Bakeries and small packing lines keep asking us for something that picks soft, odd-shaped goods without crushing them. I'd like us to make a four-fingered soft gripper, with rubber fingers worked by air, and sell 400 a year. It bolts to any arm with an ISO 9409-1-50-4-M6 flange (some are tapped only 6 mm deep). It runs off our existing control box: one 6 mm air tube, −80 to +120 kPa, no wiring.

It has to pick dry goods from 45 to 90 mm across, up to 0.5 kg, with the arm lifting at 1 g. The height of the goods varies, so when the arm comes down too far the tool must give way by at least 8 mm, and press no harder than 30 N on something square under it. It must come back by itself whichever way up the arm holds it. Keep it under 650 g and 190 mm from flange to fingertips. To get into the totes, all the hard parts must stay inside a 140 mm circle, whatever size of goods it's set up for.

Customers run 30 picks a minute over two shifts, so fingers will wear out. An operator must be able to change one with the tool still on the arm, and change over to another size of goods in about five minutes with ordinary hand tools. Some goods are unwrapped: the rubber must be food grade, and no grease or loose bits may drop on them. There's no washdown. I'm aiming for €500 a gripper to make and no more than €10,000 of tooling in total. How and where it's made is up to you.

# The design

**What four fingers must hold**

Half a kilogram lifted at 1 g pulls with 2 × 9.81 × 0.5 = 9.8 N, all through friction, so each finger carries 2.45 N. I take dry silicone at a friction of about 1, which means each finger has to press with at least 2.5 N.

The range of 45 to 90 mm is harder. I expect a finger about 50 mm long to move its tip 24 mm in and 16 mm out. Fixed at a gap of 41 mm, the fingers open to only 73 mm. Fixed at 72 mm they open to 104 mm, but closing on 45 mm uses 13.5 of the 24 mm of travel. Of a straight finger's 2.8 N that leaves about 1.2 N, half of what is needed. So the fingers must be reset for the goods. Each sits in its own block, which slides 15.5 mm along one arm of a cross-shaped plate and takes the gap from 41 to 72 mm.

**A finger that curls and doesn't just swell**

The finger is 52 mm long below its block, 18 wide and 21 deep. Its corrugated back holds four chambers on one channel, with 1.5 mm walls, over a 4 mm sole. Pressure stretches the back and the finger curls toward its sole; vacuum folds the back and opens it. At 100 kPa the air pushes on a chamber of about 15.5 × 13.8 mm with 21 N, roughly 10 mm above the middle of the sole. That is 0.21 N m before the rubber takes its share. I estimate that 2.8 N is left at the last tread, 52 mm below the middle of the heel, and 3.8 N at 120 kPa. The sole slab is 80 Shore A and the back 55, so the push goes into curl and not into stretching the sole.

Two glued halves would put the joint in the pressure wall. I mould the finger in one piece round a loose core, in a mould that parts along the sole's edge. The core leaves through the 12 mm heel bore, so all chamber corners are round. All four fingers are alike, and this is the only mould I need. Dies for the metal blocks as well would use up the €10,000, so at 400 a year the metal parts are turned or milled from 6061 bar and plate, and the stem from stainless; the spring is wound from stainless wire.

At 120 kPa the air tries to blow the finger off with 17 N (141 mm² inside the seal). The heel is stretched over a nipple with a 13.4 mm bead, and a cover's lip sits in the groove below it. The cover's 18 mm pocket squeezes the heel's 3 mm side wall to 2.3 mm, which makes the seal. Two M2.5 screws in the block's inner face release the cover. It slides off backward past the air fittings, so a finger is changed on the arm.

**Air between two sets of screws**

Two M4 screws clamp each block through slots 10 mm apart. They turn in locking wire inserts, of Nitronic 60 so that stainless screws don't seize in them without grease. At 1.2 N m above the insert's drag each pulls about 1,500 N, and at a friction of 0.15 the pair holds 450 N against sliding. Their heads run in channels and stop at the channel ends, beside an engraved scale. The base also has a second pair of M4 holes, and holes for joining blocks side by side.

A fitting on the back of a block would be the simplest air inlet, but at the widest setting its end stands 20.5 + 15.5 + 20.8 + 14 = 70.8 mm from the axis, already outside the 140 mm circle. The air therefore enters at the side of each block, and the other two inlets are plugged.

One air block on top of the plate feeds all four fingers through a ring channel, so they work together. At 45° its fittings would block the wrist screws, which are driven from below between the blocks; over the arms they would block the M4 screws. At 27° off the arms a 4 mm blade passes on one side and a 6 mm blade on the other. A 12 mm extension with a slim neck carries the wider inlet fitting out past both.

**Giving way without jamming**

The head slides 10 mm on a 12 mm stem. The open fingertips reach 36 + 16 = 52 mm from the axis, and a push out there tries to lock the guide. Bearings 14 mm apart, all that plate and air block could hold, would lock at 14 / (2 × 0.2) = 35 mm. I use a 45 mm bush with a dry PTFE-lined bearing at each end, 37 mm apart, which locks only at 92 mm and needs no grease. Stood on top of the plate, this bush would make the tool 193 mm long. It runs through plate and air block instead, 13 mm out below and 10 mm up into the collar, and the tool is 170 mm long.

The spring stands inside the hollow stem. It is wound from 0.8 mm wire, 54 mm long when free, and gives 13.9 N at rest and 19.1 N at full plunge. Head and payload weigh 0.9 kg, or 8.8 N. Held level, the payload acts 68 mm beyond the lower bearing, so the bearings carry 9 and 18 N and rub with about 5.5 N. The worst slant combines both: √(8.8² + 5.5²) = 10.4 N. A shorter spring of 0.9 mm wire, with 10.7 N at rest and 20 N at full plunge, would win by only 0.3 N, and one 5% weak would fall short. The long, soft one wins by 3.5 N, or by 2.1 N if it is 10% weak. Its wire works harder for that, at about 830 MPa at full plunge, so its life must be tested too.

A hardened 4 mm pin through bush and stem slot stops both ends and prevents turning. Lifting at 1 g it carries 17.6 + 13.9 = 31.5 N, about 1.3 MPa in double shear. It lies shut in a bed of the plate under the air block and cannot fall out. A screwed cap closes the bush above the goods and seats the spring.

The wrist disc follows the flange standard. Its M6 × 12 screws stand 5.5 mm proud, which suits the 6 mm threads.

**Putting it together**

Each module is built and leak-tested first: locking inserts, seal and nipple into the base, fitting and plugs, finger, cover. The modules go under the plate. The bush, with bearings, seals, stem and pin, is lowered into the plate; air block and collar follow, and four M3 screws from below clamp the stack. Then come spring and cap, the wrist disc and the tubes. The branch tubes loop down the corners with slack for the slides.

**Against the brief**

- Flange: met, four M6 screws on a 50 mm circle, 5.5 mm into threads at least 6 mm deep. Air supply: one 6 mm tube and no wiring, met. I estimate that full finger travel takes −62 and +95 kPa of the −80 and +120 supplied, to be tested.
- Goods of 45 to 90 mm: the widest opening is 104 mm and the narrowest gap 41 mm, to be tested with the real finger travel.
- 0.5 kg at 1 g: to be tested. Small goods met by nearly straight fingers need a friction of about 0.9 at 100 kPa, or 0.65 at 120. Larger goods, with the gap set 20 mm under their size, need about 0.55.
- Not crushing soft goods: to be tested on the softest. Each finger presses with 2.8 to 5.5 N; if that marks them, the air pressure must come down, and the payload with it.
- Giving way: travel met, 10 mm for the 8 asked; force, 30 N at most, to be tested. Square on, it presses with 19.1 N of spring and 3.9 N of head, 23 N, or 28 N with goods in the fingers. A spring 10% strong makes that 29.8 N, which leaves next to nothing for friction and the air tube. Both must be measured, and the spring ordered to a tolerance closer than 10% that makes room for them. With empty fingers, friction can raise the 23 N to about 53 N under a single open fingertip.
- Return in any position: to be tested. At rest the spring wins by 13.9 − 10.4 = 3.5 N on paper, and one that is 10% weak by 12.5 − 10.4 = 2.1 N. The stiffness of the main air tube isn't in that sum: its push must be measured before release, and may not exceed those 2.1 N. An overhead lift at 1 g will push the head in.
- Length: met, 170 of 190 mm. Circle: met, about 124 of 140 mm with the blocks fully out and skewed.
- Mass: my budget was 500 g; the pieces add up to about 560 g, of the 650 g allowed. Met.
- Finger change and five-minute changeover: the cover and block screws can be reached on the arm; the times are to be tested.
- 30 picks a minute, finger life and spring life: to be tested.
- Food-grade rubber: to be checked; both silicone compounds need a certificate. No grease: met, as the guide's bearings and the block screws' inserts run dry. Loose bits: to be tested. The other screws have locking patches, but the eight block screws are reset too often for that, hence their inserts. Each screw reaches 8 mm into its block and is gripped about 3.4 mm down, so a slack one still has 4.6 mm, or six turns, to make against the insert's drag. How many resets that drag outlasts must be tested before release. The air fittings and plugs have a nylon locking coat on their threads; the bush cap has it inside, as the bush's own thread must pass through the plate. Block screws, fittings and plugs still need a regular check. The cover screws come out at every finger change, which wears their patches, so each spare finger comes with two new screws.
- €500 and €10,000: not costed; parts, assembly and mould must be priced before release. One mould, four equal modules and machined stock serve both.

Other weak spots: at the narrowest setting neighbouring tips meet before their travel ends. Wet or dusty small goods, at an assumed friction of 0.45, are held only to about 0.25 kg (4 × 2.8 × 0.45 = 5 N at 100 kPa), and round goods need more friction than flat-sided ones.

design.py (build123d, millimetres) builds the pieces and their assembly, and ends with product, the parts list, where each made piece names the folder of its shop programs. Part 1 of 2:

FILE: design.py
"""Four-finger pneumatic soft gripper on a sprung wrist connector."""

import math
from collections import Counter

from build123d import *


# ---- Threads and seals
PITCH = {2.5: 0.45, 3: 0.5, 4: 0.7, 5: 0.8, 6: 1.0}  # ISO metric coarse
LEAD_IN = 0.5  # chamfer on bores, pilots and shaft ends
EDGE = 0.4  # chamfer on milled outlines
CORD, GLAND_DEPTH, GLAND_W = 1.5, 1.15, 2  # O-rings of bush and nipples, squeezed by 23%
PORT_CORD, PORT_GLAND_DEPTH, PORT_GLAND_D = 1.2, 0.9, 8.2  # O-rings under fittings and plugs
PORT, PORT_STUD, PORT_TAP = 5, 5, 6.2  # M5 air ports: thread, stud length, tapped depth

FINGER_LEN, FINGER_W, FINGER_DEPTH = 52, 18, 21
CRESTS, CREST_PITCH, CREST_T, LAST_CREST_T, CREST_START = 4, 10.5, 7.2, 8.3, 1.2
CREST_R, TROUGH_X, TROUGH_R, FLANK_R, FLANK_DRAFT = 3, 11, 1.6, 1.8, 2
SEAM_X, SEAM_LEDGE, SOLE_EDGE_R = 3, 0.4, 0.8  # the sole slab, and the mould's seam along it
TOE_START, TIP_W = 36, 10
TOE = [(11.5, -42, 4), (7.5, -49, 5), (SEAM_X, -51.5)]  # the scoop of the toe: x, z, radius
SOLE_SHORE, BACK_SHORE = 80, 55  # the slab is of a harder silicone, so that the air's push goes into the curl and not into stretch
WALL, SOLE_T = 1.5, 4
ROOM_R, FLOOR_R = 1.2, 1.5  # every corner of the chambers is round: along the flanks, and at the ends of the floor
TOE_ROOM = [(10.5, -40, 3), (7.5, -46, 1.5), (SOLE_T, -46, FLOOR_R)]
TREADS, TREAD_START, TREAD_PITCH, TREAD_W, TREAD_H, TREAD_DEPTH = 7, 7.4, CREST_PITCH / 2, 11, 2.4, 0.8
TIP_TREAD_W, TIP_TREAD_H, TREAD_R = 8, 4.5, 0.6
HEEL_X, HEEL_W, HEEL_H, HEEL_R = 2, 18, 6, 4.5
NECK_W, NECK_DEPTH, NECK_R, LIP_H = 15, 19, 0.8, 4.5  # the groove that takes the cover's lip
HEEL_BORE = 12  # stretches by half as the mould's core leaves
NIPPLE_X, HEEL_TOP = (HEEL_X + FINGER_DEPTH) / 2, LIP_H + HEEL_H

# ---- Finger block, in the finger's coordinates
BLOCK_W, BLOCK_H, BASE_T = 25, 33, 4
INNER_X = HEEL_X - BASE_T
COVER_H, COVER_BACK, COVER_R, COVER_EDGE_R, COVER_PLAY = 28, 24, 3, 1, 0.2
POCKET_FLARE, LIP_FLARE = (1, 4), (0.4, 2)  # the cover's mouth opens by so much a side, over such a length, and takes the heel that the bead swells to 19
FLARE_BLEND, LIP_R = 5, 1  # no square edge meets the rubber
HEAD_W, HEAD_CHAMFER = HEEL_W - COVER_PLAY, 4  # the base's ported head inside the cover; the chamfers clear the pocket's corners
HEEL_ROOM = 2  # round the nipple's flange, for the rubber that the bead displaces
HEAD_BACK, HEAD_Z = FINGER_DEPTH - COVER_PLAY, HEEL_TOP + HEEL_ROOM
FOOT_X, FOOT_CHAMFER = 12.5, 1.5
PORT_Z, PORT_WINDOW, REAR_DRILL = 22, 9.5, 8  # three inlets: one side is used, the other and the rear are plugged
CUTAWAY_X, CUTAWAY_Z = NIPPLE_X + PORT_WINDOW / 2, PORT_Z - PORT_WINDOW / 2
MOUNT, MOUNT_PITCH, MOUNT_X = 4, 10, 3
MOUNT_TAP, MOUNT_DRILL = 9.2, 11
INSERT_D, INSERT_LEN = 4.9, 6  # locking wire inserts, for the block screws are reset too often for patches
FACE_MOUNT_Z, FACE_TAP, FACE_DRILL = 17, 6, 7.5  # the second pair, on the inner face
GANG_D, GANG_SLOT, GANG_X, GANG_Z = 3.3, 2, 8.5, 30  # keyhole and pin holes for joining blocks side by side
GANG_PIN_D, GANG_PIN_DEPTH, GANG_PIN_X, GANG_PIN_LEVELS = 2, 4, 0, (13, GANG_Z)
COVER_SCREW, COVER_SCREW_LEN, COVER_SCREW_Y, COVER_SCREW_Z = 2.5, 8, 10, 2.4
COVER_SCREW_HOLE, COVER_TAP, COVER_DRILL, NOTCH_R, NOTCH_DEPTH = 2.9, 7.5, 9, 2.6, 2.5

# ---- Nipple, M6 x 0.75
NIPPLE_THREAD, NIPPLE_PITCH, NIPPLE_STUD, NIPPLE_TAP = 6, 0.75, 7.5, 9.3
NIPPLE_D, NIPPLE_LEN, NIPPLE_BORE, NIPPLE_NOSE = 12.6, 10, 3, 11  # the nose reaches into the cover's lip and traps the heel
FLANGE_D = 15  # the heel is pushed home against it, which sets the groove level with the cover's lip
BEAD_D, BEAD_START, BEAD_LAND = 13.4, 4.5, 0.6  # squeezes the heel's wall by 23% at the sides, 10% at the corners
RELIEF_D, RELIEF_W = 5, 1.3
SOCKET_AF, SOCKET_DEPTH, SOCKET_PILOT, SOCKET_PILOT_DEPTH = 4, 4, 4.1, 6
NIPPLE_GLAND, NIPPLE_DRILL = NIPPLE_THREAD + 2 * GLAND_W, 11

# ---- Cross plate
FINGERS, GAP, SLIDE, SKEW = 4, 41, 15.5, 11  # the rest gap is set from 41 to 72; the slots' play lets a block be skewed
PLATE_T, ARM_LEN, ARM_W, ARM_END_R, ARM_ROOT_R = 10, 45.5, 21, 4, 6
SLOT_W, SLOT_LEN, CHANNEL_W, CHANNEL_DEPTH = 4.2, 22, 7.5, 6
MOUNT_HEAD, MOUNT_LEN = 7, 12
CHANNEL_LEN = SLIDE + MOUNT_HEAD  # the screw heads stop at its ends
SLOT_START = GAP / 2 + MOUNT_X
SLOT_MID = SLOT_START + SLIDE / 2
TICKS, TICK_PITCH, TICK_DEPTH = 7, 2.5, 0.25  # one tick is 5 mm of gap
TIE, TIE_LEN, TIE_R = 3, 20, 13.5  # screws through plate and air block into the collar
TIE_HOLE, TIE_BORE, TIE_SINK, TIE_TAP, TIE_DRILL = 3.2, 6.5, 6.5, 5.3, 6.2

# ---- Air block and fittings
AIR_D, AIR_AF, AIR_H = 39, 37.5, 12
RING_D, RING_W = 21, 4.5  # the channel round the bush that joins all five ports
PORT_ANGLE = 27  # off the arms: each fitting leaves room for a 4 mm blade to the block screws on one side, and a 6 mm blade to a wrist screw on the other
INLET_ANGLE = 180 + PORT_ANGLE
OUTLET_ANGLES = [90 * k - PORT_ANGLE for k in range(FINGERS)]
MAIN_TUBE, INLET_D, INLET_LEN = 6, 10.5, 17
EXTENSION_LEN = 12  # a slim brass neck carries the inlet's wide body out past those screws
BRANCH_TUBE, FITTING_D, FITTING_LEN = 4, 8, 14
BIGHT, BIGHT_WAY = (22, -37, 39.5), (-0.1, -0.6, -0.8)  # each branch tube loops down the corner beside its block, with slack for slide and skew
LOOP, LOOP_END = (-76, -28, 133), (-44, -10)  # the main tube's loop up to the wrist
SHOULDER_D, SHOULDER_H, KEY_AF, RELEASE_T, RELEASE_GAP, TUBE_STOP = 9, 3, 2.5, 1.2, 0.8, 3

# ---- Sprung connector
COLLAR_D, COLLAR_H, COLLAR_RIM, COLLAR_NECK_D, COLLAR_CONE_TOP, COLLAR_TOP_CHAMFER, COLLAR_BLEND = 36, 15, 5, 18, 12, 0.6, 2
GUIDE_D, STEM_BARE = 12, 27
PLUNGE, STEM_PLAY, COLLAR_HOLE = 10, 0.04, 12.4
STEM_D = GUIDE_D - STEM_PLAY
BUSH_SEAT, BUSH_PLAY = 18, 0.04  # the bush centres plate, air block and collar
BUSH_IN_COLLAR, BUSH_BELOW = 10, 13  # the collar hangs on its upper end; its lower end stands out between the blocks
BUSH_D, BUSH_LEN = BUSH_SEAT - BUSH_PLAY, BUSH_BELOW + PLATE_T + AIR_H + BUSH_IN_COLLAR
# A dry PTFE-lined bearing is pressed flush into each end of one reamed bore. They stand 37 apart, so at a friction of 0.2 the guide
# locks only under a push 92 off its axis; the open fingertips reach 52
LINER_D, LINER_LEN, LINER_PRESS = 14, 8, 0.04
GLAND_EDGE, BUSH_SEAL = 2.1, 15.5
BUSH_GLANDS = (BUSH_BELOW + PLATE_T + GLAND_EDGE, BUSH_BELOW + PLATE_T + AIR_H - GLAND_EDGE)
# The cross pin carries the head and keeps it from turning. It is a slip fit, put in with no spring on it, and lies shut in a bed of the plate
PIN_D, PIN_LEN, PIN_HOLE, PIN_SLOT, PIN_ANGLE = 4, 24, 4.02, 4.04, 45
PIN_BED_LEN, PIN_BED_DEPTH, PIN_FLOAT = 27, 4.5, 0.1
PIN_H = BUSH_BELOW + PLATE_T - PIN_BED_DEPTH + PIN_FLOAT + PIN_D / 2  # above the lower ends of stem and bush
# The cap, M18 x 1 - 6H/6g, closes the guide above the work, locked by a nylon coat in its thread, and seats the spring; z = 0 where the bush's end bears in it
CAP_THREAD, CAP_PITCH, CAP_D, CAP_RIM, CAP_TAP = 18, 1, 21, 11, 9.3
THREAD_PLAY = 0.08  # off crest and flanks of the bush's thread, within 6g: swollen by its liner, it still passes the plate's seat
BUSH_CREST = CAP_THREAD - THREAD_PLAY
CAP_ROOM_D, CAP_ROOM, CAP_RECESS, CAP_FLOOR = 13, PLUNGE + 1, 1.5, 2
CAP_AF, CAP_HEX_H, CAP_CHAMFER, VENT_D, VENT_Z = 17, 6, 1.2, 1.5, -5
CAP_SEAT = -CAP_ROOM - CAP_RECESS
CAP_END = CAP_SEAT - CAP_FLOOR
BUSH_NOSE_D, BUSH_NOSE_LEN, BUSH_RELIEF_D, BUSH_RELIEF_Z = 16.7, 3, 16.5, 11.5  # the nose leads the cap on as it takes up the spring
SPRING_BORE, SPRING_BORE_DEPTH, STEM_BORE, STEM_BORE_DEPTH = 9, 15, 6, 58
# 13.9 N on the stop and 19.1 N at full plunge: head and payload weigh 8.8 N, and held level they rub with 5.5 N
SPRING_D, SPRING_WIRE, SPRING_COILS, SPRING_FREE = 8.5, 0.8, 15, 54
SPRING_FITTED = SPRING_BORE_DEPTH - CAP_SEAT
STEM_SCREW, STEM_SCREW_LEN, STEM_SCREW_HOLE, STEM_TAP = 5, 12, 5.5, 10
SET_SCREW, SET_SCREW_LEN, FLAT_Y, FLAT_LEN = 3, 4, 5, 10

# ---- Wrist disc; its top face is ISO 9409-1-50-4-M6
DISC_D, DISC_T, DISC_EDGE_R, BOSS_D, BOSS_H, BOSS_ROOT_R = 63, 14, 1.5, 18, 7, 1.5
PILOT_D, PILOT_PLAY, PILOT_H, BOLT_CIRCLE = 31.5, 0.03, 3, 50
WRIST_SCREW, WRIST_SCREW_LEN, WRIST_HOLE, WRIST_BORE, WRIST_SINK = 6, 12, 6.6, 10.5, 7.5  # 5.5 proud, for flanges tapped 6 deep or more
DOWEL_D, DOWEL_LEN, DOWEL_PROUD, PRESS = 6, 14, 5, 0.02
DOWEL_DRILL, KNOCK_OUT = 9.5, 3  # a stepped hole keeps the dowel from dropping onto the work
WELL_D, WELL_DEPTH, STEM_SOCKET = 26, 6, 11
POCKET_R, POCKET_W, POCKET_DEPTH, POCKET_SPAN, POCKET_ANGLES = 23.5, 10, 11, 32, (180, 270, 0)  # lighten the disc
SET_SCREW_Z = -DISC_T - BOSS_H / 2

# ---- Heights above the fingertips
PLATE_Z = FINGER_LEN + BLOCK_H
AIR_Z = PLATE_Z + PLATE_T
COLLAR_Z = AIR_Z + AIR_H
BUSH_Z = PLATE_Z - BUSH_BELOW
BOSS_Z = COLLAR_Z + COLLAR_H + STEM_BARE
WRIST_Z = BOSS_Z + BOSS_H + DISC_T
STEM_LEN = BOSS_Z + STEM_SOCKET - BUSH_Z

# ---- Ratings: the finger's tip goes 24 mm in and 16 mm out. As drawn that takes about +95 and -62 kPa, of the +120 and -80 supplied.
# The even curl of the free length is shared between a bend at the heel and one at the second trough
HEEL_BEND, TROUGH_BEND = (-9, 14), (-12, 21)
TROUGH_Z = -CREST_START - CREST_PITCH - (CREST_T + CREST_PITCH) / 2
PAYLOAD, MOST_BAR = 0.5, 1.2
PAD_Z = -TREAD_START - TREADS * TREAD_PITCH  # the last tread, where the finger meets its load

UP = (Align.CENTER, Align.CENTER, Align.MIN)
DOWN = (Align.CENTER, Align.CENTER, Align.MAX)
SIDES = (1, -1)


def polar(radius, angle):
    return radius * math.cos(math.radians(angle)), radius * math.sin(math.radians(angle))


def facing(point, normal):
    """The place on a face at point, with z along its outward normal."""
    return Plane(origin=point, z_dir=normal).location


def rounded(plane, corners):
    """A polygon on plane; a corner's third number is its radius."""
    with BuildSketch(plane) as outline:
        Polygon(*[c[:2] for c in corners], align=None)
        for u, v, *radius in corners:
            if any(radius):
                fillet(outline.vertices().sort_by_distance((u, v, 0))[0], radius[0])
    return outline.sketch


def drill(d, depth):
    """A drilled hole with its 118 degree point, at the current locations."""
    point = d / 2 / math.tan(math.radians(59))
    Cylinder(d / 2, depth, align=DOWN, mode=Mode.SUBTRACT)
    with Locations((0, 0, -depth)):
        Cone(0, d / 2, point, align=DOWN, mode=Mode.SUBTRACT)


def tap(d, depth, drilled, pitch=None):
    """A tapped hole at the current locations."""
    drill(d - (pitch or PITCH[d]), drilled)
    Cylinder(d / 2, depth, align=DOWN, mode=Mode.SUBTRACT)


def sink(d, depth):
    """A flat-bottomed hole at the current locations."""
    Cylinder(d / 2, depth, align=DOWN, mode=Mode.SUBTRACT)


def lead_in(d, size=LEAD_IN):
    """The chamfer on a hole's mouth at the current locations."""
    Cone(d / 2, d / 2 + size, size, align=DOWN, mode=Mode.SUBTRACT)


TIES = [polar(TIE_R, 90 * k) for k in range(4)]
WRIST_BOLTS = [polar(BOLT_CIRCLE / 2, 45 + 90 * k) for k in range(4)]
DOWEL_AT = polar(BOLT_CIRCLE / 2, 90)
SET_SCREW_WAY = (*polar(1, 90 + PIN_ANGLE), 0)
SET_SCREW_AT = (*polar(BOSS_D / 2, 90 + PIN_ANGLE), SET_SCREW_Z)
AIR_PORTS = {a: ((*polar(AIR_AF / 2, a), AIR_H / 2), (*polar(1, a), 0)) for a in (INLET_ANGLE, *OUTLET_ANGLES)}
SIDE_PORTS = [((NIPPLE_X, s * HEAD_W / 2, PORT_Z), (0, s, 0)) for s in SIDES]
REAR_PORT = ((HEAD_BACK, 0, PORT_Z), (1, 0, 0))


def d_section(front, back, width, radius):
    """Corners of a section that is square toward the sole and rounded at the back."""
    return [(front, -width / 2), (back, -width / 2, radius), (back, width / 2, radius), (front, width / 2)]


def flared(back, width, flare, front=0):
    """Corners of an opening in the cover: a rounded section whose sides flare out toward its mouth, carried on to x = front."""
    wider, length = flare
    side = [(front, width / 2 + wider * (HEEL_X + length - front) / length, 0), (HEEL_X + length, width / 2, FLARE_BLEND), (back, width / 2, HEEL_R)]
    return [(x, -y, r) for x, y, r in side] + side[::-1]


def finger_plan(x, inset):
    """The finger seen from its back: straight sides that sweep in to a blunt tip."""
    half, tip = FINGER_W / 2 - inset, TIP_W / 2 - inset
    with BuildSketch(Plane.YZ.offset(x)) as plan:
        with BuildLine():
            Polyline((0, 0), (half, 0), (half, -TOE_START))
            TangentArc((half, -TOE_START), (tip, -FINGER_LEN), tangent=(0, -1))
            Line((tip, -FINGER_LEN), (0, -FINGER_LEN))
            mirror(about=Plane.YZ)
        make_face()
    return plan.sketch


def bellows(floor, inset, toe, flank_r, floor_r=0):
    """The crests and the toe above x = floor: the outside, or with the wall's inset and a rounded floor the air chambers."""
    corners = [(floor, -CREST_START - inset, floor_r)]
    for k in range(CRESTS):
        top = -CREST_START - k * CREST_PITCH
        bottom = top - (CREST_T if k < CRESTS - 1 else LAST_CREST_T)
        if k > 0:
            corners.append((TROUGH_X - inset, top - inset, TROUGH_R + inset))
        corners += [(FINGER_DEPTH - inset, z, CREST_R - inset) for z in (top - inset, bottom + inset)]
        if k < CRESTS - 1:
            corners.append((TROUGH_X - inset, bottom + inset, TROUGH_R + inset))
    with BuildPart() as back:
        extrude(rounded(Plane.XZ, corners + toe), FINGER_W, both=True)
        extrude(finger_plan(0, SEAM_LEDGE / 2 + inset), FINGER_DEPTH + 1, dir=(1, 0, 0), taper=FLANK_DRAFT, mode=Mode.INTERSECT)
        flank_edges = Counter(e for f in back.faces() if abs(f.normal_at().Y) > 0.6 for e in f.edges())
        fillet([e for e, n in flank_edges.items() if n == 1 and (floor_r or e.center().X > floor + 0.01)], flank_r)
    return back.part


def finger_skin():
    """The finger's outside: sole with treads, corrugated back, groove and heel."""
    back = bellows(SEAM_X, 0, TOE, FLANK_R)
    with BuildPart() as skin:
        extrude(finger_plan(0, 0), SEAM_X, dir=(1, 0, 0))
        fillet([e for e in skin.faces().sort_by(Axis.X)[0].edges() if e.center().Z < -1], SOLE_EDGE_R)
        with BuildSketch(Plane.YZ):
            with Locations([(0, -TREAD_START - k * TREAD_PITCH) for k in range(TREADS)]):
                RectangleRounded(TREAD_W, TREAD_H, TREAD_R)
        extrude(amount=TREAD_DEPTH, mode=Mode.SUBTRACT)
        top = -TREAD_START - TREADS * TREAD_PITCH + TREAD_H / 2
        arrow = [(-TIP_TREAD_W / 2, top, TREAD_R), (0, top - TIP_TREAD_H, TREAD_R), (TIP_TREAD_W / 2, top, TREAD_R)]
        extrude(rounded(Plane.YZ, arrow), TREAD_DEPTH, dir=(1, 0, 0), mode=Mode.SUBTRACT)
        add(back)
        extrude(rounded(Plane.XY.offset(LIP_H), d_section(HEEL_X, NECK_DEPTH, NECK_W, HEEL_R)), LIP_H + CREST_START + CREST_T / 2, dir=(0, 0, -1))
        extrude(rounded(Plane.XY.offset(LIP_H), d_section(HEEL_X, FINGER_DEPTH, HEEL_W, HEEL_R)), HEEL_H, dir=(0, 0, 1))
        under_heel = skin.edges().filter_by_position(Axis.Z, LIP_H - 0.01, LIP_H + 0.01).filter_by_position(Axis.X, HEEL_X + 1, NECK_DEPTH + 0.01)
        fillet(under_heel.filter_by_position(Axis.Y, -NECK_W / 2 - 0.01, NECK_W / 2 + 0.01).filter_by(lambda e: e.bounding_box().max.X < NECK_DEPTH + 0.01), NECK_R)
    return skin.part


def finger_room():
    """The air inside the finger: four chambers on one channel, open through the heel"""
    chambers = bellows(SOLE_T, WALL, TOE_ROOM, ROOM_R, FLOOR_R)
    with BuildPart() as room:
        add(chambers)
        with Locations((NIPPLE_X, 0, HEEL_TOP)):
            Cylinder(HEEL_BORE / 2, HEEL_TOP + CREST_START + CREST_T / 2, align=DOWN)
            Cone(HEEL_BORE / 2, HEEL_BORE / 2 + LEAD_IN, LEAD_IN, align=DOWN)
    return room.part


def make_finger():
    skin, room = finger_skin(), finger_room()
    with BuildPart() as finger:
        add(skin)
        add(room, mode=Mode.SUBTRACT)
    return finger.part


HEAD_SECTION = [(HEEL_X, -HEAD_W / 2), (HEAD_BACK - HEAD_CHAMFER, -HEAD_W / 2), (HEAD_BACK, HEAD_CHAMFER - HEAD_W / 2),
                (HEAD_BACK, HEAD_W / 2 - HEAD_CHAMFER), (HEAD_BACK - HEAD_CHAMFER, HEAD_W / 2), (HEEL_X, HEAD_W / 2)]


def make_finger_base():
    with BuildPart() as base:
        # Plate that backs the heel, ported head, and the foot that meets the cross plate
        with Locations((INNER_X, 0, 0)):
            Box(BASE_T, BLOCK_W, BLOCK_H, align=(Align.MIN, Align.CENTER, Align.MIN))
        chamfer(base.faces().sort_by(Axis.X)[0].edges(), EDGE)
        with Locations((HEEL_X, 0, 0)):  # leads the heel in
            Box(LEAD_IN * math.sqrt(2), BLOCK_W, LEAD_IN * math.sqrt(2), rotation=(0, 45, 0), mode=Mode.SUBTRACT)
        extrude(rounded(Plane.XY.offset(HEAD_Z), HEAD_SECTION), COVER_H - HEAD_Z, dir=(0, 0, 1))
        with Locations((HEEL_X, 0, COVER_H)):
            Box(FOOT_X - HEEL_X, HEAD_W, BLOCK_H - COVER_H, align=(Align.MIN, Align.CENTER, Align.MIN))
        chamfer(base.faces().sort_by(Axis.Z)[-1].edges().sort_by(Axis.X)[-1], FOOT_CHAMFER)
        # Corner notches and holes for the cover screws
        for s in SIDES:
            y, z = COVER_SCREW_Y - NOTCH_R, COVER_SCREW_Z + NOTCH_R
            notch = [(s * y, -1), (s * y, z, NOTCH_R), (s * BLOCK_W, z), (s * BLOCK_W, -1)]
            extrude(rounded(Plane.YZ.offset(INNER_X), notch), NOTCH_DEPTH, dir=(1, 0, 0), mode=Mode.SUBTRACT)
        with Locations([facing((INNER_X, s * COVER_SCREW_Y, COVER_SCREW_Z), (-1, 0, 0)) for s in SIDES]):
            sink(COVER_SCREW_HOLE, BASE_T)
        # Mounting holes in the foot and in the inner face
        with Locations([(MOUNT_X, s * MOUNT_PITCH / 2, BLOCK_H) for s in SIDES]):
            tap(INSERT_D, MOUNT_TAP, MOUNT_DRILL, PITCH[MOUNT])
            lead_in(INSERT_D, EDGE)
        with Locations([facing((INNER_X, s * MOUNT_PITCH / 2, FACE_MOUNT_Z), (-1, 0, 0)) for s in SIDES]):
            tap(MOUNT, FACE_TAP, FACE_DRILL)
        with Locations(facing((GANG_X, HEAD_W / 2, GANG_Z), (0, 1, 0))):
            sink(GANG_D, HEAD_W)
        with Locations((GANG_X, 0, GANG_Z)):
            Box(GANG_SLOT, HEAD_W, BLOCK_H - GANG_Z, align=UP, mode=Mode.SUBTRACT)
        with Locations([facing((GANG_PIN_X, s * BLOCK_W / 2, z), (0, s, 0)) for s in SIDES for z in GANG_PIN_LEVELS]):
            drill(GANG_PIN_D, GANG_PIN_DEPTH)
        # Air passage: three inlets meet above the nipple's port
        with Locations([facing(*port) for port in SIDE_PORTS]):
            sink(PORT - PITCH[PORT], HEAD_W)
            sink(PORT, PORT_TAP)
        with Locations(facing(*REAR_PORT)):
            tap(PORT, PORT_TAP, REAR_DRILL)
        with Locations(facing((NIPPLE_X, 0, HEAD_Z), (0, 0, -1))):
            tap(NIPPLE_THREAD, NIPPLE_TAP, NIPPLE_DRILL, NIPPLE_PITCH)
            sink(NIPPLE_GLAND, GLAND_DEPTH)
    return base.part


COVER_POCKET, COVER_LIP = (FINGER_DEPTH, HEEL_W, POCKET_FLARE), (NECK_DEPTH + COVER_PLAY / 2, NECK_W + COVER_PLAY, LIP_FLARE)


def make_heel_cover():
    with BuildPart() as cover:
        extrude(rounded(Plane.XY, d_section(HEEL_X, COVER_BACK, BLOCK_W, COVER_R)), COVER_H, dir=(0, 0, 1))
        rims = cover.edges().filter_by(Plane.XY)
        fillet([e for e in rims if e.center().X > HEEL_X + 1], COVER_EDGE_R)
        # Pocket for heel and head, above the lip that sits in the finger's groove
        extrude(rounded(Plane.XY.offset(LIP_H), flared(*COVER_POCKET)), COVER_H, dir=(0, 0, 1), mode=Mode.SUBTRACT)
        extrude(rounded(Plane.XY, flared(*COVER_LIP)), LIP_H, dir=(0, 0, 1), mode=Mode.SUBTRACT)
        fillet([e for e in cover.edges(Select.LAST).filter_by(Plane.XY) if e.center().X > HEEL_X + 0.1], LIP_R)
        # Cutaways and window: the cover slides off past fitting and plugs when a finger is changed
        with Locations((0, 0, CUTAWAY_Z)):
            Box(CUTAWAY_X, BLOCK_W, COVER_H, align=(Align.MIN, Align.CENTER, Align.MIN), mode=Mode.SUBTRACT)
        with Locations(facing((COVER_BACK, 0, PORT_Z), (1, 0, 0))):
            sink(PORT_WINDOW, COVER_BACK - NIPPLE_X)
        with Locations([facing((HEEL_X, s * COVER_SCREW_Y, COVER_SCREW_Z), (-1, 0, 0)) for s in SIDES]):
            tap(COVER_SCREW, COVER_TAP, COVER_DRILL)
    return cover.part


BEAD_RISE = (BEAD_D - NIPPLE_D) / 2
NIPPLE_TOP_PROFILE = [(NIPPLE_THREAD / 2 - LEAD_IN, NIPPLE_STUD), (NIPPLE_THREAD / 2, NIPPLE_STUD - LEAD_IN), (NIPPLE_THREAD / 2, 0),
                      (FLANGE_D / 2, 0), (FLANGE_D / 2, -HEEL_ROOM)]
NIPPLE_BARREL_PROFILE = [(NIPPLE_D / 2, -HEEL_ROOM), (NIPPLE_D / 2, -BEAD_START), (BEAD_D / 2, -BEAD_START - BEAD_RISE)]
NIPPLE_NOSE_PROFILE = [(NIPPLE_NOSE / 2, -NIPPLE_LEN), (BEAD_D / 2, -BEAD_START - BEAD_RISE - BEAD_LAND)]


def make_nipple():
    with BuildPart() as nipple:
        revolve(rounded(Plane.XZ, [(0, NIPPLE_STUD), *NIPPLE_TOP_PROFILE, *NIPPLE_BARREL_PROFILE, *NIPPLE_NOSE_PROFILE[::-1], (0, -NIPPLE_LEN)]), Axis.Z)
        with BuildSketch():
            Circle(NIPPLE_THREAD)
            Circle(RELIEF_D / 2, mode=Mode.SUBTRACT)
        extrude(amount=RELIEF_W, mode=Mode.SUBTRACT)
        with Locations(facing((0, 0, -NIPPLE_LEN), (0, 0, -1))):
            sink(NIPPLE_BORE, NIPPLE_LEN + NIPPLE_STUD)
            drill(SOCKET_PILOT, SOCKET_PILOT_DEPTH)
        with BuildSketch(Plane.XY.offset(-NIPPLE_LEN)):
            RegularPolygon(SOCKET_AF / 2, 6, major_radius=False)
        extrude(amount=SOCKET_DEPTH, mode=Mode.SUBTRACT)
    return nipple.part


def cross_outline():
    """Corners of the four arms, anticlockwise."""
    arm = [(ARM_LEN, -ARM_W / 2, ARM_END_R), (ARM_LEN, ARM_W / 2, ARM_END_R), (ARM_W / 2, ARM_W / 2, ARM_ROOT_R)]
    corners = []
    for _ in range(FINGERS):
        corners += arm
        arm = [(-y, x, r) for x, y, r in arm]
    return corners


def make_cross_plate():
    with BuildPart() as plate:
        extrude(rounded(Plane.XY, cross_outline()), PLATE_T, dir=(0, 0, 1))
        chamfer(plate.edges().filter_by(Plane.XY), EDGE)
        # Twin slots in each arm, with channels for the screw heads
        for length, width, depth in ((SLOT_LEN, SLOT_W, PLATE_T), (CHANNEL_LEN, CHANNEL_W, CHANNEL_DEPTH)):
            with BuildSketch(Plane.XY.offset(PLATE_T)):
                with PolarLocations(SLOT_MID, FINGERS), GridLocations(0, MOUNT_PITCH, 1, 2):
                    SlotOverall(length, width)
            extrude(amount=-depth, mode=Mode.SUBTRACT)
        # Scale on the rib between the channels, read at the screws
        with PolarLocations(SLOT_START, FINGERS), Locations([(k * TICK_PITCH, 0, PLATE_T) for k in range(TICKS)]):
            Box(TICK_DEPTH * math.sqrt(2), MOUNT_PITCH, TICK_DEPTH * math.sqrt(2), rotation=(0, 45, 0), mode=Mode.SUBTRACT)
        with Locations((0, 0, PLATE_T)):
            sink(BUSH_SEAT, PLATE_T)
            lead_in(BUSH_SEAT, EDGE)
        # Bed for the ends of the cross pin, which the air block covers
        with BuildSketch(Plane.XY.offset(PLATE_T)):
            SlotOverall(PIN_BED_LEN, PIN_SLOT, rotation=90 + PIN_ANGLE)
        extrude(amount=-PIN_BED_DEPTH, mode=Mode.SUBTRACT)
        with Locations([facing((x, y, 0), (0, 0, -1)) for x, y in TIES]):
            sink(TIE_HOLE, PLATE_T)
            sink(TIE_BORE, TIE_SINK)
    return plate.part


def make_air_block():
    with BuildPart() as block:
        Cylinder(AIR_D / 2, AIR_H, align=UP)
        # A flat under each fitting
        with Locations([facing(*port) for port in AIR_PORTS.values()]):
            Box(AIR_D, AIR_D, AIR_D - AIR_AF, align=UP, mode=Mode.SUBTRACT)
        with Locations(facing((0, 0, AIR_H), (0, 0, 1)), facing((0, 0, 0), (0, 0, -1))):
            sink(BUSH_SEAT, AIR_H)
            lead_in(BUSH_SEAT)
        with Locations((0, 0, (AIR_H + RING_W) / 2)):
            sink(RING_D, RING_W)
        # The upper O-ring passes both edges of the channel
        with Locations([facing((0, 0, (AIR_H - s * RING_W) / 2), (0, 0, s)) for s in SIDES]):
            lead_in(BUSH_SEAT, EDGE)
        with Locations([(x, y, AIR_H) for x, y in TIES]):
            sink(TIE_HOLE, AIR_H)
        with Locations([facing(*port) for port in AIR_PORTS.values()]):
            tap(PORT, PORT_TAP, (AIR_AF - BUSH_SEAT) / 2)
    return block.part


COLLAR_PROFILE = [(COLLAR_NECK_D / 2 - COLLAR_TOP_CHAMFER, COLLAR_H), (COLLAR_NECK_D / 2, COLLAR_H - COLLAR_TOP_CHAMFER),
                  (COLLAR_NECK_D / 2, COLLAR_CONE_TOP, COLLAR_BLEND), (COLLAR_D / 2, COLLAR_RIM, COLLAR_BLEND), (COLLAR_D / 2, LEAD_IN)]


def make_collar():
    with BuildPart() as collar:
        revolve(rounded(Plane.XZ, [(0, COLLAR_H), *COLLAR_PROFILE, (COLLAR_D / 2 - LEAD_IN, 0), (0, 0)]), Axis.Z)
        with Locations(facing((0, 0, 0), (0, 0, -1))):
            sink(COLLAR_HOLE, COLLAR_H)
            sink(BUSH_SEAT, BUSH_IN_COLLAR)
            lead_in(BUSH_SEAT)
        with Locations([facing((x, y, 0), (0, 0, -1)) for x, y in TIES]):
            tap(TIE, TIE_TAP, TIE_DRILL)
    return collar.part


BUSH_PROFILE = [(BUSH_NOSE_D / 2 - EDGE, 0), (BUSH_NOSE_D / 2, EDGE), (BUSH_NOSE_D / 2, BUSH_NOSE_LEN),
                (CAP_THREAD / 2, BUSH_NOSE_LEN + (CAP_THREAD - BUSH_NOSE_D) / 2), (CAP_THREAD / 2, BUSH_RELIEF_Z)]
PIN_MOUTHS = [((0, s * BUSH_D / 2, PIN_H), (0, s, 0)) for s in SIDES]


def make_guide_bush():
    with BuildPart() as bush:
        revolve(rounded(Plane.XZ, [(0, 0), *BUSH_PROFILE, (BUSH_D / 2, BUSH_RELIEF_Z), (BUSH_D / 2, BUSH_LEN - LEAD_IN),
                                   (BUSH_D / 2 - LEAD_IN, BUSH_LEN), (0, BUSH_LEN)]), Axis.Z)
        with Locations(facing((0, 0, BUSH_LEN), (0, 0, 1)), facing((0, 0, 0), (0, 0, -1))):
            sink(LINER_D, BUSH_LEN)
            lead_in(LINER_D, EDGE)
        # Glands for the O-rings, and the relief of the cap's thread
        with BuildSketch(Plane.XZ):
            with Locations([(BUSH_SEAT / 2, z) for z in BUSH_GLANDS]):
                Rectangle(2 * GLAND_DEPTH, GLAND_W)
            with Locations((BUSH_RELIEF_D / 2, BUSH_RELIEF_Z)):
                Rectangle(BUSH_D - BUSH_RELIEF_D, GLAND_W, align=Align.MIN)
        revolve(axis=Axis.Z, mode=Mode.SUBTRACT)
        with Locations([facing(*mouth) for mouth in PIN_MOUTHS]):
            sink(PIN_HOLE, BUSH_D / 2)
            lead_in(PIN_HOLE, LEAD_IN)
    return bush.part


CAP_RIM_PROFILE = [(CAP_D / 2 - EDGE, CAP_RIM), (CAP_D / 2, CAP_RIM - EDGE)]
CAP_END_PROFILE = [(CAP_AF / 2 - EDGE, CAP_END), (CAP_D / 2, CAP_END + CAP_CHAMFER)]
VENT = ((0, CAP_D / 2, VENT_Z), (0, 1, 0))


def make_bush_cap():
    with BuildPart() as cap:
        revolve(rounded(Plane.XZ, [(0, CAP_RIM), *CAP_RIM_PROFILE, *CAP_END_PROFILE[::-1], (0, CAP_END)]), Axis.Z)
        with Locations((0, 0, CAP_RIM)):
            sink(CAP_THREAD - CAP_PITCH, CAP_RIM)
            sink(CAP_THREAD, CAP_TAP)
            lead_in(CAP_THREAD, EDGE)
        # Room for the plunging stem, with the spring's seat in its floor; the vent stands above the floor, where dust stays
        sink(CAP_ROOM_D, CAP_ROOM)
        sink(SPRING_BORE, -CAP_SEAT)
        with Locations(facing(*VENT)):
            sink(VENT_D, CAP_D / 2)
        # Hexagon for a socket
        with BuildSketch(Plane.XY.offset(CAP_END)):
            Circle(CAP_D)
            RegularPolygon(CAP_AF / 2, 6, major_radius=False, mode=Mode.SUBTRACT)
        extrude(amount=CAP_HEX_H, mode=Mode.SUBTRACT)
    return cap.part


def make_stem():
    with BuildPart() as stem:
        Cylinder(STEM_D / 2, STEM_LEN, align=UP)
        chamfer(stem.edges().filter_by(GeomType.CIRCLE), LEAD_IN)
        with Locations(facing((0, 0, 0), (0, 0, -1))):
            sink(SPRING_BORE, SPRING_BORE_DEPTH)
            lead_in(SPRING_BORE, EDGE)
            drill(STEM_BORE, STEM_BORE_DEPTH)
        with Locations((0, 0, STEM_LEN)):
            tap(STEM_SCREW, STEM_TAP, STEM_LEN - STEM_BORE_DEPTH)
        # The slot's ends are the stops of the plunge
        with BuildSketch(Plane.XZ):
            with Locations((0, PIN_H + PLUNGE / 2)):
                SlotCenterToCenter(PLUNGE, PIN_SLOT, rotation=90)
        extrude(amount=STEM_D, both=True, mode=Mode.SUBTRACT)
        with Locations((0, FLAT_Y, STEM_LEN)):
            Box(STEM_D, STEM_D, FLAT_LEN, align=(Align.CENTER, Align.MIN, Align.MAX), mode=Mode.SUBTRACT)
    return stem.part


def make_plunge_spring():
    """The room that the coils take at their fitted length"""
    with BuildPart() as spring:
        with BuildSketch():
            Circle(SPRING_D / 2)
            Circle(SPRING_D / 2 - SPRING_WIRE, mode=Mode.SUBTRACT)
        extrude(amount=SPRING_FITTED)
    return spring.part


BOSS_END, PILOT_R = -DISC_T - BOSS_H, (PILOT_D - PILOT_PLAY) / 2
DISC_TOP_PROFILE = [(PILOT_R - LEAD_IN, PILOT_H), (PILOT_R, PILOT_H - LEAD_IN), (PILOT_R, 0), (DISC_D / 2 - LEAD_IN, 0), (DISC_D / 2, -LEAD_IN)]
DISC_UNDER_PROFILE = [(BOSS_D / 2 - LEAD_IN, BOSS_END), (BOSS_D / 2, BOSS_END + LEAD_IN), (BOSS_D / 2, -DISC_T, BOSS_ROOT_R), (DISC_D / 2, -DISC_T, DISC_EDGE_R)]


def make_wrist_disc():
    with BuildPart() as disc:
        revolve(rounded(Plane.XZ, [(0, PILOT_H), *DISC_TOP_PROFILE, *DISC_UNDER_PROFILE[::-1], (0, BOSS_END)]), Axis.Z)
        with Locations((0, 0, PILOT_H)):
            sink(WELL_D, PILOT_H + WELL_DEPTH)
            lead_in(WELL_D)
            sink(STEM_SCREW_HOLE, PILOT_H + DISC_T)
        with Locations(facing((0, 0, BOSS_END), (0, 0, -1))):
            sink(GUIDE_D, STEM_SOCKET)
            lead_in(GUIDE_D)
        with Locations([facing((x, y, -DISC_T), (0, 0, -1)) for x, y in WRIST_BOLTS]):
            sink(WRIST_HOLE, DISC_T)
            sink(WRIST_BORE, WRIST_SINK)
        with BuildSketch():
            for angle in POCKET_ANGLES:
                SlotArc(Edge.make_circle(POCKET_R, start_angle=angle - POCKET_SPAN / 2, end_angle=angle + POCKET_SPAN / 2), POCKET_W)
        extrude(amount=-POCKET_DEPTH, mode=Mode.SUBTRACT)
        with Locations(DOWEL_AT):
            drill(DOWEL_D - PRESS, DOWEL_DRILL)
            sink(KNOCK_OUT, DISC_T)
            lead_in(DOWEL_D - PRESS, EDGE)
        with Locations(facing(SET_SCREW_AT, SET_SCREW_WAY)):
            sink(SET_SCREW, BOSS_D / 2)
    return disc.part


# ---- Bought parts
def hex_socket(top, across_flats, depth):
    with BuildSketch(Plane.XY.offset(top)) as socket:
        RegularPolygon(across_flats / 2, 6, major_radius=False)
    extrude(socket.sketch, -depth, mode=Mode.SUBTRACT)


def make_cap_screw(d, length):
    """ISO 4762."""
    head, key = {2.5: (4.5, 2), 3: (5.5, 2.5), 4: (MOUNT_HEAD, 3), 5: (8.5, 4), 6: (10, 5)}[d]
    with BuildPart() as screw:
        Cylinder(head / 2, d, align=UP)
        Cylinder(d / 2, length, align=DOWN)
        ends = screw.edges().filter_by(GeomType.CIRCLE).sort_by(Axis.Z)
        chamfer([ends[0], ends[-1]], d / 10)
        hex_socket(d, key, 0.55 * d)
    return screw.part


def make_set_screw():
    """ISO 4026."""
    with BuildPart() as screw:
        Cylinder(SET_SCREW / 2, SET_SCREW_LEN, align=DOWN)
        chamfer(screw.edges().sort_by(Axis.Z)[0], SET_SCREW / 10)
        hex_socket(0, SET_SCREW / 2, SET_SCREW / 2)
    return screw.part


def make_dowel(d, length):
    """ISO 2338, or hardened ISO 8734."""
    with BuildPart() as pin:
        Cylinder(d / 2, length, align=UP)
        chamfer(pin.edges().filter_by(GeomType.CIRCLE), d / 10)
    return pin.part


def make_o_ring(bore, cord):
    with BuildPart() as ring:
        Torus((bore + cord) / 2, cord / 2)
    return ring.part


def make_lock_insert():
    """The room that the insert's coils take, as wound in"""
    with BuildPart() as insert:
        Cylinder((INSERT_D + PRESS) / 2, INSERT_LEN, align=DOWN)
        Cylinder(MOUNT / 2, INSERT_LEN, align=DOWN, mode=Mode.SUBTRACT)
    return insert.part


def make_liner():
    """ISO 3547 wrapped bush, as pressed in."""
    with BuildPart() as liner:
        Cylinder((LINER_D + LINER_PRESS) / 2, LINER_LEN, align=UP)
        chamfer(liner.edges().filter_by(GeomType.CIRCLE), EDGE)
        Cylinder(GUIDE_D / 2, LINER_LEN, align=UP, mode=Mode.SUBTRACT)
    return liner.part


def port_shoulder():
    """An M5 stud under a round shoulder, which holds the O-ring's groove."""
    with BuildPart() as body:
        Cylinder(SHOULDER_D / 2, SHOULDER_H, align=UP)
        chamfer(body.edges().sort_by(Axis.Z)[-1], EDGE)
        with Locations((0, 0, PORT_GLAND_DEPTH)):
            sink(PORT_GLAND_D, PORT_GLAND_DEPTH)
            Cylinder(PORT / 2, PORT_GLAND_DEPTH + PORT_STUD, align=DOWN)
        chamfer(body.edges().sort_by(Axis.Z)[0], EDGE)
    return body.part


def make_fitting(tube, d, length):
    """Straight push-in fitting with a release ring; a hex key through the tube's socket drives it."""
    shoulder = port_shoulder()
    with BuildPart() as fitting:
        add(shoulder)
        with Locations((0, 0, SHOULDER_H)):
            Cylinder(d / 2, length - SHOULDER_H - RELEASE_T - RELEASE_GAP, align=UP)
        chamfer(fitting.edges().sort_by(Axis.Z)[-1], EDGE)
        with Locations((0, 0, length)):
            Cylinder(d / 2 - EDGE, RELEASE_T, align=DOWN)
            Cylinder(tube / 2 + 1, RELEASE_T + RELEASE_GAP, align=DOWN)
            sink(tube, length - TUBE_STOP)
        hex_socket(TUBE_STOP, KEY_AF, TUBE_STOP + PORT_STUD)
    return fitting.part


def make_extension():
    """M5 male to female, driven by a hex key in its bore."""
    shoulder = port_shoulder()
    with BuildPart() as extension:
        add(shoulder)
        with Locations((0, 0, EXTENSION_LEN)):
            Cylinder(FITTING_D / 2, EXTENSION_LEN - SHOULDER_H, align=DOWN)
            Cylinder(SHOULDER_D / 2, SHOULDER_H, align=DOWN)  # the inlet fitting tightens on this face, outside its O-ring
            sink(PORT, PORT_TAP)
        hex_socket(EXTENSION_LEN, KEY_AF, EXTENSION_LEN + PORT_STUD)
    return extension.part


def make_plug():
    shoulder = port_shoulder()
    with BuildPart() as plug:
        add(shoulder)
        hex_socket(SHOULDER_H, KEY_AF, KEY_AF)
    return plug.part

# ---- Places
MODULES = [Rot(0, 0, 90 * k) * Pos(GAP / 2, 0, FINGER_LEN) for k in range(FINGERS)]
GUIDE = Pos(0, 0, BUSH_Z) * Rot(0, 0, PIN_ANGLE)
EXTENSION = Pos(0, 0, AIR_Z) * facing(*AIR_PORTS[INLET_ANGLE])
INLET = EXTENSION * Pos(0, 0, EXTENSION_LEN)
OUTLETS = [Pos(0, 0, AIR_Z) * facing(*AIR_PORTS[a]) for a in OUTLET_ANGLES]
AIR_FITTINGS = [*OUTLETS, EXTENSION, INLET]
FED_PORTS = [m * facing(*SIDE_PORTS[1]) for m in MODULES]
SPARE_PORTS = [m * facing(*port) for m in MODULES for port in (SIDE_PORTS[0], REAR_PORT)]

if __name__ == "__main__":
    finger, base, cover, nipple = make_finger(), make_finger_base(), make_heel_cover(), make_nipple()
    fitting, plug, liner = make_fitting(BRANCH_TUBE, FITTING_D, FITTING_LEN), make_plug(), make_liner()
    port_seal, nipple_seal, bush_seal = make_o_ring(PORT, PORT_CORD), make_o_ring(NIPPLE_THREAD, CORD), make_o_ring(BUSH_SEAL, CORD)
    cover_screw, block_screw = make_cap_screw(COVER_SCREW, COVER_SCREW_LEN), make_cap_screw(MOUNT, MOUNT_LEN)
    tie_screw, wrist_screw = make_cap_screw(TIE, TIE_LEN), make_cap_screw(WRIST_SCREW, WRIST_SCREW_LEN)
    lock_insert = make_lock_insert()
    assembly = Compound(children=[
        Pos(0, 0, WRIST_Z) * make_wrist_disc(),  # Wrist disc-1
        Pos(*DOWEL_AT, WRIST_Z + DOWEL_PROUD - DOWEL_LEN) * make_dowel(DOWEL_D, DOWEL_LEN),  # Wrist dowel-1
        *[facing((x, y, WRIST_Z - DISC_T + WRIST_SINK), (0, 0, -1)) * wrist_screw for x, y in WRIST_BOLTS],  # Wrist screw
        GUIDE * make_stem(),  # Stem-1
        Pos(0, 0, WRIST_Z - WELL_DEPTH) * make_cap_screw(STEM_SCREW, STEM_SCREW_LEN),  # Stem screw-1
        facing((*polar(FLAT_Y + SET_SCREW_LEN, 90 + PIN_ANGLE), WRIST_Z + SET_SCREW_Z), SET_SCREW_WAY) * make_set_screw(),  # Set screw-1
        GUIDE * Pos(0, 0, CAP_SEAT) * make_plunge_spring(),  # Plunge spring-1
        GUIDE * make_guide_bush(),  # Guide bush-1
        *[GUIDE * Pos(0, 0, z) * liner for z in (0, BUSH_LEN - LINER_LEN)],  # Bush liner
        *[GUIDE * Pos(0, 0, z) * bush_seal for z in BUSH_GLANDS],  # Bush seal
        GUIDE * make_bush_cap(),  # Bush cap-1
        GUIDE * facing((0, -PIN_LEN / 2, PIN_H), (0, 1, 0)) * make_dowel(PIN_D, PIN_LEN),  # Cross pin-1
        Pos(0, 0, COLLAR_Z) * make_collar(),  # Collar-1
        Pos(0, 0, AIR_Z) * make_air_block(),  # Air block-1
        EXTENSION * make_extension(),  # Inlet extension-1
        INLET * make_fitting(MAIN_TUBE, INLET_D, INLET_LEN),  # Inlet fitting-1
        Pos(0, 0, PLATE_Z) * make_cross_plate(),  # Cross plate-1
        *[facing((x, y, PLATE_Z + TIE_SINK), (0, 0, -1)) * tie_screw for x, y in TIES],  # Plate screw
        *[m * base for m in MODULES],  # Finger base
        *[m * Pos(MOUNT_X, s * MOUNT_PITCH / 2, BLOCK_H - EDGE) * lock_insert for m in MODULES for s in SIDES],  # Lock insert
        *[m * Pos(MOUNT_X, s * MOUNT_PITCH / 2, BLOCK_H + PLATE_T - CHANNEL_DEPTH) * block_screw for m in MODULES for s in SIDES],  # Block screw
        *[m * Pos(NIPPLE_X, 0, HEAD_Z + GLAND_DEPTH / 2) * nipple_seal for m in MODULES],  # Nipple seal
        *[m * Pos(NIPPLE_X, 0, HEAD_Z) * nipple for m in MODULES],  # Nipple
        *[m * finger for m in MODULES],  # Finger
        *[m * cover for m in MODULES],  # Heel cover
        *[m * facing((INNER_X + NOTCH_DEPTH, s * COVER_SCREW_Y, COVER_SCREW_Z), (-1, 0, 0)) * cover_screw for m in MODULES for s in SIDES],  # Cover screw
        *[port * fitting for port in FED_PORTS],  # Finger fitting
        *[port * fitting for port in OUTLETS],  # Outlet fitting
        *[port * plug for port in SPARE_PORTS],  # Blanking plug
        *[port * Pos(0, 0, PORT_GLAND_DEPTH / 2) * port_seal for port in FED_PORTS + SPARE_PORTS + AIR_FITTINGS],  # Port seal
    ])

    def point(place, x=0, y=0, z=0):
        return list((place * Pos(x, y, z)).position)

    def way(place, x=0, y=0, z=0):
        return list((place * Pos(x, y, z)).position - place.position)

    def copies(name, *numbers):
        return [f"{name}-{n}" for n in numbers]

    def put(names, direction, travel):
        return {"put": names, "from": direction, "travel": travel}

    def port_steps(name, seal, port):
        return [put([f"Port seal-{seal}"], way(port, z=1), 10), put([name], way(port, z=1), 15)]

    def module_steps(n, m):
        down, back, inward = [0, 0, -1], way(m, x=1), way(m, x=-1)
        steps = [{"put": [f"Finger base-{n}"]}, put(copies("Lock insert", 2 * n - 1, 2 * n), [0, 0, 1], 15),
                 put([f"Nipple seal-{n}"], down, 20), put([f"Nipple-{n}"], down, 25)]
        steps += port_steps(f"Finger fitting-{n}", n, FED_PORTS[n - 1])
        for k in (2 * n - 1, 2 * n):
            steps += port_steps(f"Blanking plug-{k}", FINGERS + k, SPARE_PORTS[k - 1])
        return steps + [put([f"Finger-{n}"], down, 20), put([f"Heel cover-{n}"], back, 30), put(copies("Cover screw", 2 * n - 1, 2 * n), inward, 12)]

    def branch_tube(n):
        outlet, port, m = OUTLETS[n - 1], FED_PORTS[n - 1], MODULES[n - 1]
        return {"d": BRANCH_TUBE, "finish": "black plastic", "through": [
            ["head", point(outlet, z=FITTING_LEN), way(outlet, z=1)], ["head", point(m, *BIGHT), way(m, *BIGHT_WAY)],
            [f"block {n}", point(port, z=FITTING_LEN), way(port, z=-1)]]}

    def pose(spread, bend):
        """All blocks slid out by spread; bend runs from -1 (full vacuum) through 0 (vented) to 1 (100 kPa)."""
        return {name: value for n in EACH for name, value in (
            (f"block {n}.slide", spread), (f"finger {n}", abs(bend) * HEEL_BEND[bend > 0]), (f"finger {n} curl", abs(bend) * TROUGH_BEND[bend > 0]))}

    EACH = range(1, FINGERS + 1)
    NUMBERED = list(zip(EACH, MODULES))
    AIR_SEALS = [3 * FINGERS + 1 + k for k in range(len(AIR_FITTINGS))]
    ALLOY, BLACK, TEAL = "aluminium 6061-T6", "#1d1d20 anodised aluminium", "#45c4c8 anodised aluminium"
    BLACK_STAINLESS, BLACK_NICKEL, LOCKED = "#26262a stainless steel", "#1d1d20 nickel", "stainless A2 with nylon locking patch"
    STUD = [{"male": True, "d": PORT, "pitch": PITCH[PORT], "from": [0, 0, 0], "to": [0, 0, -PORT_STUD]}]
    BRANCH_FITTING = {"bought": "push-in fitting M5 for 4 mm tube, inner hex, -1 to 10 bar, nylon locking coat on thread", "material": "brass C360", "finish": BLACK_NICKEL, "grams": 3, "threads": STUD}

    product = {
        "name": "Four-finger pneumatic soft gripper",
        "yearly": 400,
        "pieces": {
            "Wrist disc": {"folder": "wrist_disc", "material": ALLOY, "finish": TEAL},
            "Stem": {"folder": "stem", "material": "stainless steel 303", "finish": "stainless steel"},
            "Plunge spring": {"folder": "plunge_spring", "material": "stainless steel 304", "finish": "stainless steel"},
            "Guide bush": {"folder": "guide_bush", "material": ALLOY, "finish": BLACK, "threads": [
                {"male": True, "d": CAP_THREAD, "pitch": CAP_PITCH, "from": [0, 0, BUSH_NOSE_LEN], "to": [0, 0, BUSH_RELIEF_Z]}]},
            "Bush cap": {"folder": "bush_cap", "material": ALLOY, "finish": BLACK, "threads": [
                {"male": False, "d": CAP_THREAD, "pitch": CAP_PITCH, "from": [0, 0, CAP_RIM], "to": [0, 0, CAP_RIM - CAP_TAP]}]},
            "Collar": {"folder": "collar", "material": ALLOY, "finish": TEAL},
            "Air block": {"folder": "air_block", "material": ALLOY, "finish": BLACK},
            "Cross plate": {"folder": "cross_plate", "material": ALLOY, "finish": BLACK},
            "Finger base": {"folder": "finger_base", "material": ALLOY, "finish": BLACK, "threads": [
                {"male": False, "d": NIPPLE_THREAD, "pitch": NIPPLE_PITCH, "from": [NIPPLE_X, 0, HEAD_Z], "to": [NIPPLE_X, 0, HEAD_Z + NIPPLE_TAP]},
                *({"male": False, "d": PORT, "pitch": PITCH[PORT], "from": list(port[0]), "to": point(facing(*port), z=-PORT_TAP)} for port in (*SIDE_PORTS, REAR_PORT))]},
            "Nipple": {"folder": "nipple", "material": ALLOY, "finish": "anodised aluminium", "threads": [
                {"male": True, "d": NIPPLE_THREAD, "pitch": NIPPLE_PITCH, "from": [0, 0, RELIEF_W], "to": [0, 0, NIPPLE_STUD]}]},
            "Heel cover": {"folder": "heel_cover", "material": ALLOY, "finish": BLACK},
            "Finger": {"folder": "finger", "material": "silicone", "finish": "black rubber"},
            "Inlet fitting": {"bought": "push-in fitting M5 for 6 mm tube, inner hex, -1 to 10 bar, nylon locking coat on thread", "material": "brass C360", "finish": "brass", "grams": 5, "threads": STUD},
            "Inlet extension": {"bought": f"extension fitting M5 male to female, {EXTENSION_LEN} long, end faces {SHOULDER_D} across, inner hex, -1 to 10 bar, nylon locking coat on male thread", "material": "brass C360", "finish": "brass", "grams": 4.5, "threads": [
                *STUD, {"male": False, "d": PORT, "pitch": PITCH[PORT], "from": [0, 0, EXTENSION_LEN], "to": [0, 0, EXTENSION_LEN - PORT_TAP]}]},
            "Outlet fitting": BRANCH_FITTING,
            "Finger fitting": BRANCH_FITTING,
            "Blanking plug": {"bought": "blanking plug M5, hex socket, nylon locking coat on thread", "material": "brass C360", "finish": BLACK_NICKEL, "grams": 1.5, "threads": STUD},
            "Port seal": {"bought": f"ORING {PORT}x{PORT_CORD}", "material": "rubber NBR"},
            "Nipple seal": {"bought": f"ORING {NIPPLE_THREAD}x{CORD}", "material": "rubber NBR"},
            "Bush seal": {"bought": f"ORING {BUSH_SEAL}x{CORD}", "material": "rubber NBR"},
            "Bush liner": {"bought": f"dry plain bearing ISO3547 {GUIDE_D}x{LINER_D}x{LINER_LEN}, PTFE-lined bronze, lead-free", "material": "phosphor bronze", "finish": "bronze", "grams": 2.4},
            "Wrist screw": {"bought": f"ISO4762 M{WRIST_SCREW}x{WRIST_SCREW_LEN} {LOCKED}", "finish": "stainless steel", "hosted": True},
            "Wrist dowel": {"bought": f"ISO2338 {DOWEL_D}x{DOWEL_LEN}", "finish": "stainless steel"},
            "Stem screw": {"bought": f"ISO4762 M{STEM_SCREW}x{STEM_SCREW_LEN} {LOCKED}", "finish": "stainless steel"},
            "Set screw": {"bought": f"ISO4026 M{SET_SCREW}x{SET_SCREW_LEN} {LOCKED}", "finish": "stainless steel"},
            "Cross pin": {"bought": f"dowel pin ISO8734 {PIN_D}x{PIN_LEN}, hardened stainless C1", "material": "stainless steel 420", "finish": "stainless steel"},
            "Plate screw": {"bought": f"ISO4762 M{TIE}x{TIE_LEN} {LOCKED}", "finish": "stainless steel"},
            "Block screw": {"bought": f"ISO4762 M{MOUNT}x{MOUNT_LEN} stainless A2", "finish": BLACK_STAINLESS},
            "Lock insert": {"bought": f"locking wire thread insert M{MOUNT}, {INSERT_LEN} long, Nitronic 60", "material": "stainless steel", "finish": "stainless steel", "threads": [
                {"male": False, "d": MOUNT, "pitch": PITCH[MOUNT], "from": [0, 0, 0], "to": [0, 0, -INSERT_LEN]}]},
            "Cover screw": {"bought": f"ISO4762 M{COVER_SCREW}x{COVER_SCREW_LEN} {LOCKED}", "finish": BLACK_STAINLESS},
        },
        "bodies": {
            "wrist": ["Wrist disc-1", "Stem-1"],
            "head": ["Guide bush-1", "Bush cap-1", "Plunge spring-1", "Cross pin-1", "Collar-1", "Air block-1", "Inlet extension-1", "Inlet fitting-1", "Cross plate-1",
                     *copies("Bush liner", 1, 2), *copies("Bush seal", 1, 2), *copies("Plate screw", 1, 2, 3, 4), *copies("Outlet fitting", *EACH), *copies("Port seal", *AIR_SEALS)],
            **{f"block {n}": [*(f"{name}-{n}" for name in ("Finger base", "Nipple", "Nipple seal", "Heel cover", "Finger fitting")),
                              *(f"{name}-{k}" for name in ("Block screw", "Lock insert", "Cover screw", "Blanking plug") for k in (2 * n - 1, 2 * n)),
                              *copies("Port seal", n, FINGERS + 2 * n - 1, FINGERS + 2 * n)] for n in EACH},
            **{f"finger {n}": [f"Finger-{n}"] for n in EACH},
        },
        "joins": [["Wrist dowel-1", "Wrist disc-1", "press"], *([name, "Guide bush-1", "press"] for name in copies("Bush liner", 1, 2)),
                  *([f"Lock insert-{k}", f"Finger base-{(k + 1) // 2}", "press"] for k in range(1, 2 * FINGERS + 1)),
                  *([f"Finger-{n}", f"Nipple-{n}", "press"] for n in EACH)],
        "joints": [
            {"name": "plunge", "type": "slide", "on": "wrist", "moves": "head", "at": [0, 0, COLLAR_Z], "axis": [0, 0, 1], "range": [0, PLUNGE]},
            *({"name": f"block {n}", "type": "turn-slide", "on": "head", "moves": f"block {n}", "at": point(m, MOUNT_X, 0, BLOCK_H), "axis": way(m, x=1),
               "about": [0, 0, 1], "range": {"slide": [0, SLIDE], "turn": [-SKEW, SKEW]}, "after": {f"block {n}.slide": SLIDE / 2},
               "holds_by": [f"Block screw-{2 * n}", "Cross plate-1"]} for n, m in NUMBERED),
            # The heel itself stays fast in its block, and the rubber bends below the cover
            *({"name": f"finger {n}", "type": "hinge", "on": f"block {n}", "moves": f"finger {n}", "at": point(m, NIPPLE_X, 0, LIP_H + HEEL_H / 2),
               "axis": way(m, y=1), "range": list(HEEL_BEND), "flexes": f"Finger-{n}"} for n, m in NUMBERED),
        ],
        "limbs": [{"name": f"finger {n} curl", "of": f"Finger-{n}", "box": [[-1, -FINGER_W, -FINGER_LEN - 1], [FINGER_DEPTH + 1, FINGER_W, TROUGH_Z]],
                   "at": point(m, TROUGH_X / 2, 0, TROUGH_Z), "axis": way(m, y=1), "range": list(TROUGH_BEND)} for n, m in NUMBERED],
        "stops": [*({"joint": "plunge", "at": end, "between": ["Stem-1", "Cross pin-1"]} for end in (0, PLUNGE)),
                  *({"joint": f"block {n}.slide", "at": end, "between": [f"Block screw-{2 * n}", "Cross plate-1"]} for n in EACH for end in (0, SLIDE))],
        "springs": [{"copy": "Plunge spring-1", "from": ["head", [0, 0, BUSH_Z + CAP_SEAT]], "to": ["wrist", [0, 0, BUSH_Z + SPRING_BORE_DEPTH]]}],
        # A straight finger presses 2.8 N at 100 kPa and 3.8 N at 120 kPa with its last tread, 52 mm below its heel, and cycles 300 times a minute.
        "drives": [{"joint": f"finger {n}", "by": [f"Nipple-{n}", f"Finger-{n}"], "rated": 0.14, "peak": 0.19, "speed": 230} for n in EACH],
        # With the gap set 20 mm under the load's size, each finger is bent back 10 mm and presses 4.5 N at 100 kPa, 5.5 N at 120 kPa.
        # The payload lifted at 1 g, 9.8 N, then takes a friction of 0.55, or 0.45; a load of 41 mm, met by straight fingers, takes 0.9, or 0.65.
        # Dry silicone gives about 1. Wet or dusty goods (0.45) of that small size are held up to 0.25 kg, or the fingers curl under them.
        "tools": [{"on": f"Finger-{n}", "at": point(m, z=PAD_Z), "payload_kg": PAYLOAD / FINGERS} for n, m in NUMBERED],
        # Supply: one air line, -80 to +120 kPa, from the separate 24 V control box, which holds the valves and the pressure switch.
        # It runs through the inlet fitting and the ring channel to four equal branch tubes, and through base and nipple into each finger.
        # The main tube is drawn as far as the wrist, where it is tied to the arm. The tool has no electric parts.
        # These are polyurethane air tubes, 6 x 4 and 4 x 2.5; each branch has 62 mm free and bends to R12. They are pushed in last, and their ends in the fittings are not drawn
        "cables": [
            {"d": MAIN_TUBE, "finish": "#d9d4e0 plastic", "through": [
                ["head", point(INLET, z=INLET_LEN), way(INLET, z=1)], ["head", list(LOOP), [0, 0.2, 1]], ["wrist", [*LOOP_END, WRIST_Z], [0.7, 0.4, 0.6]]]},
            *(branch_tube(n) for n in EACH),
        ],
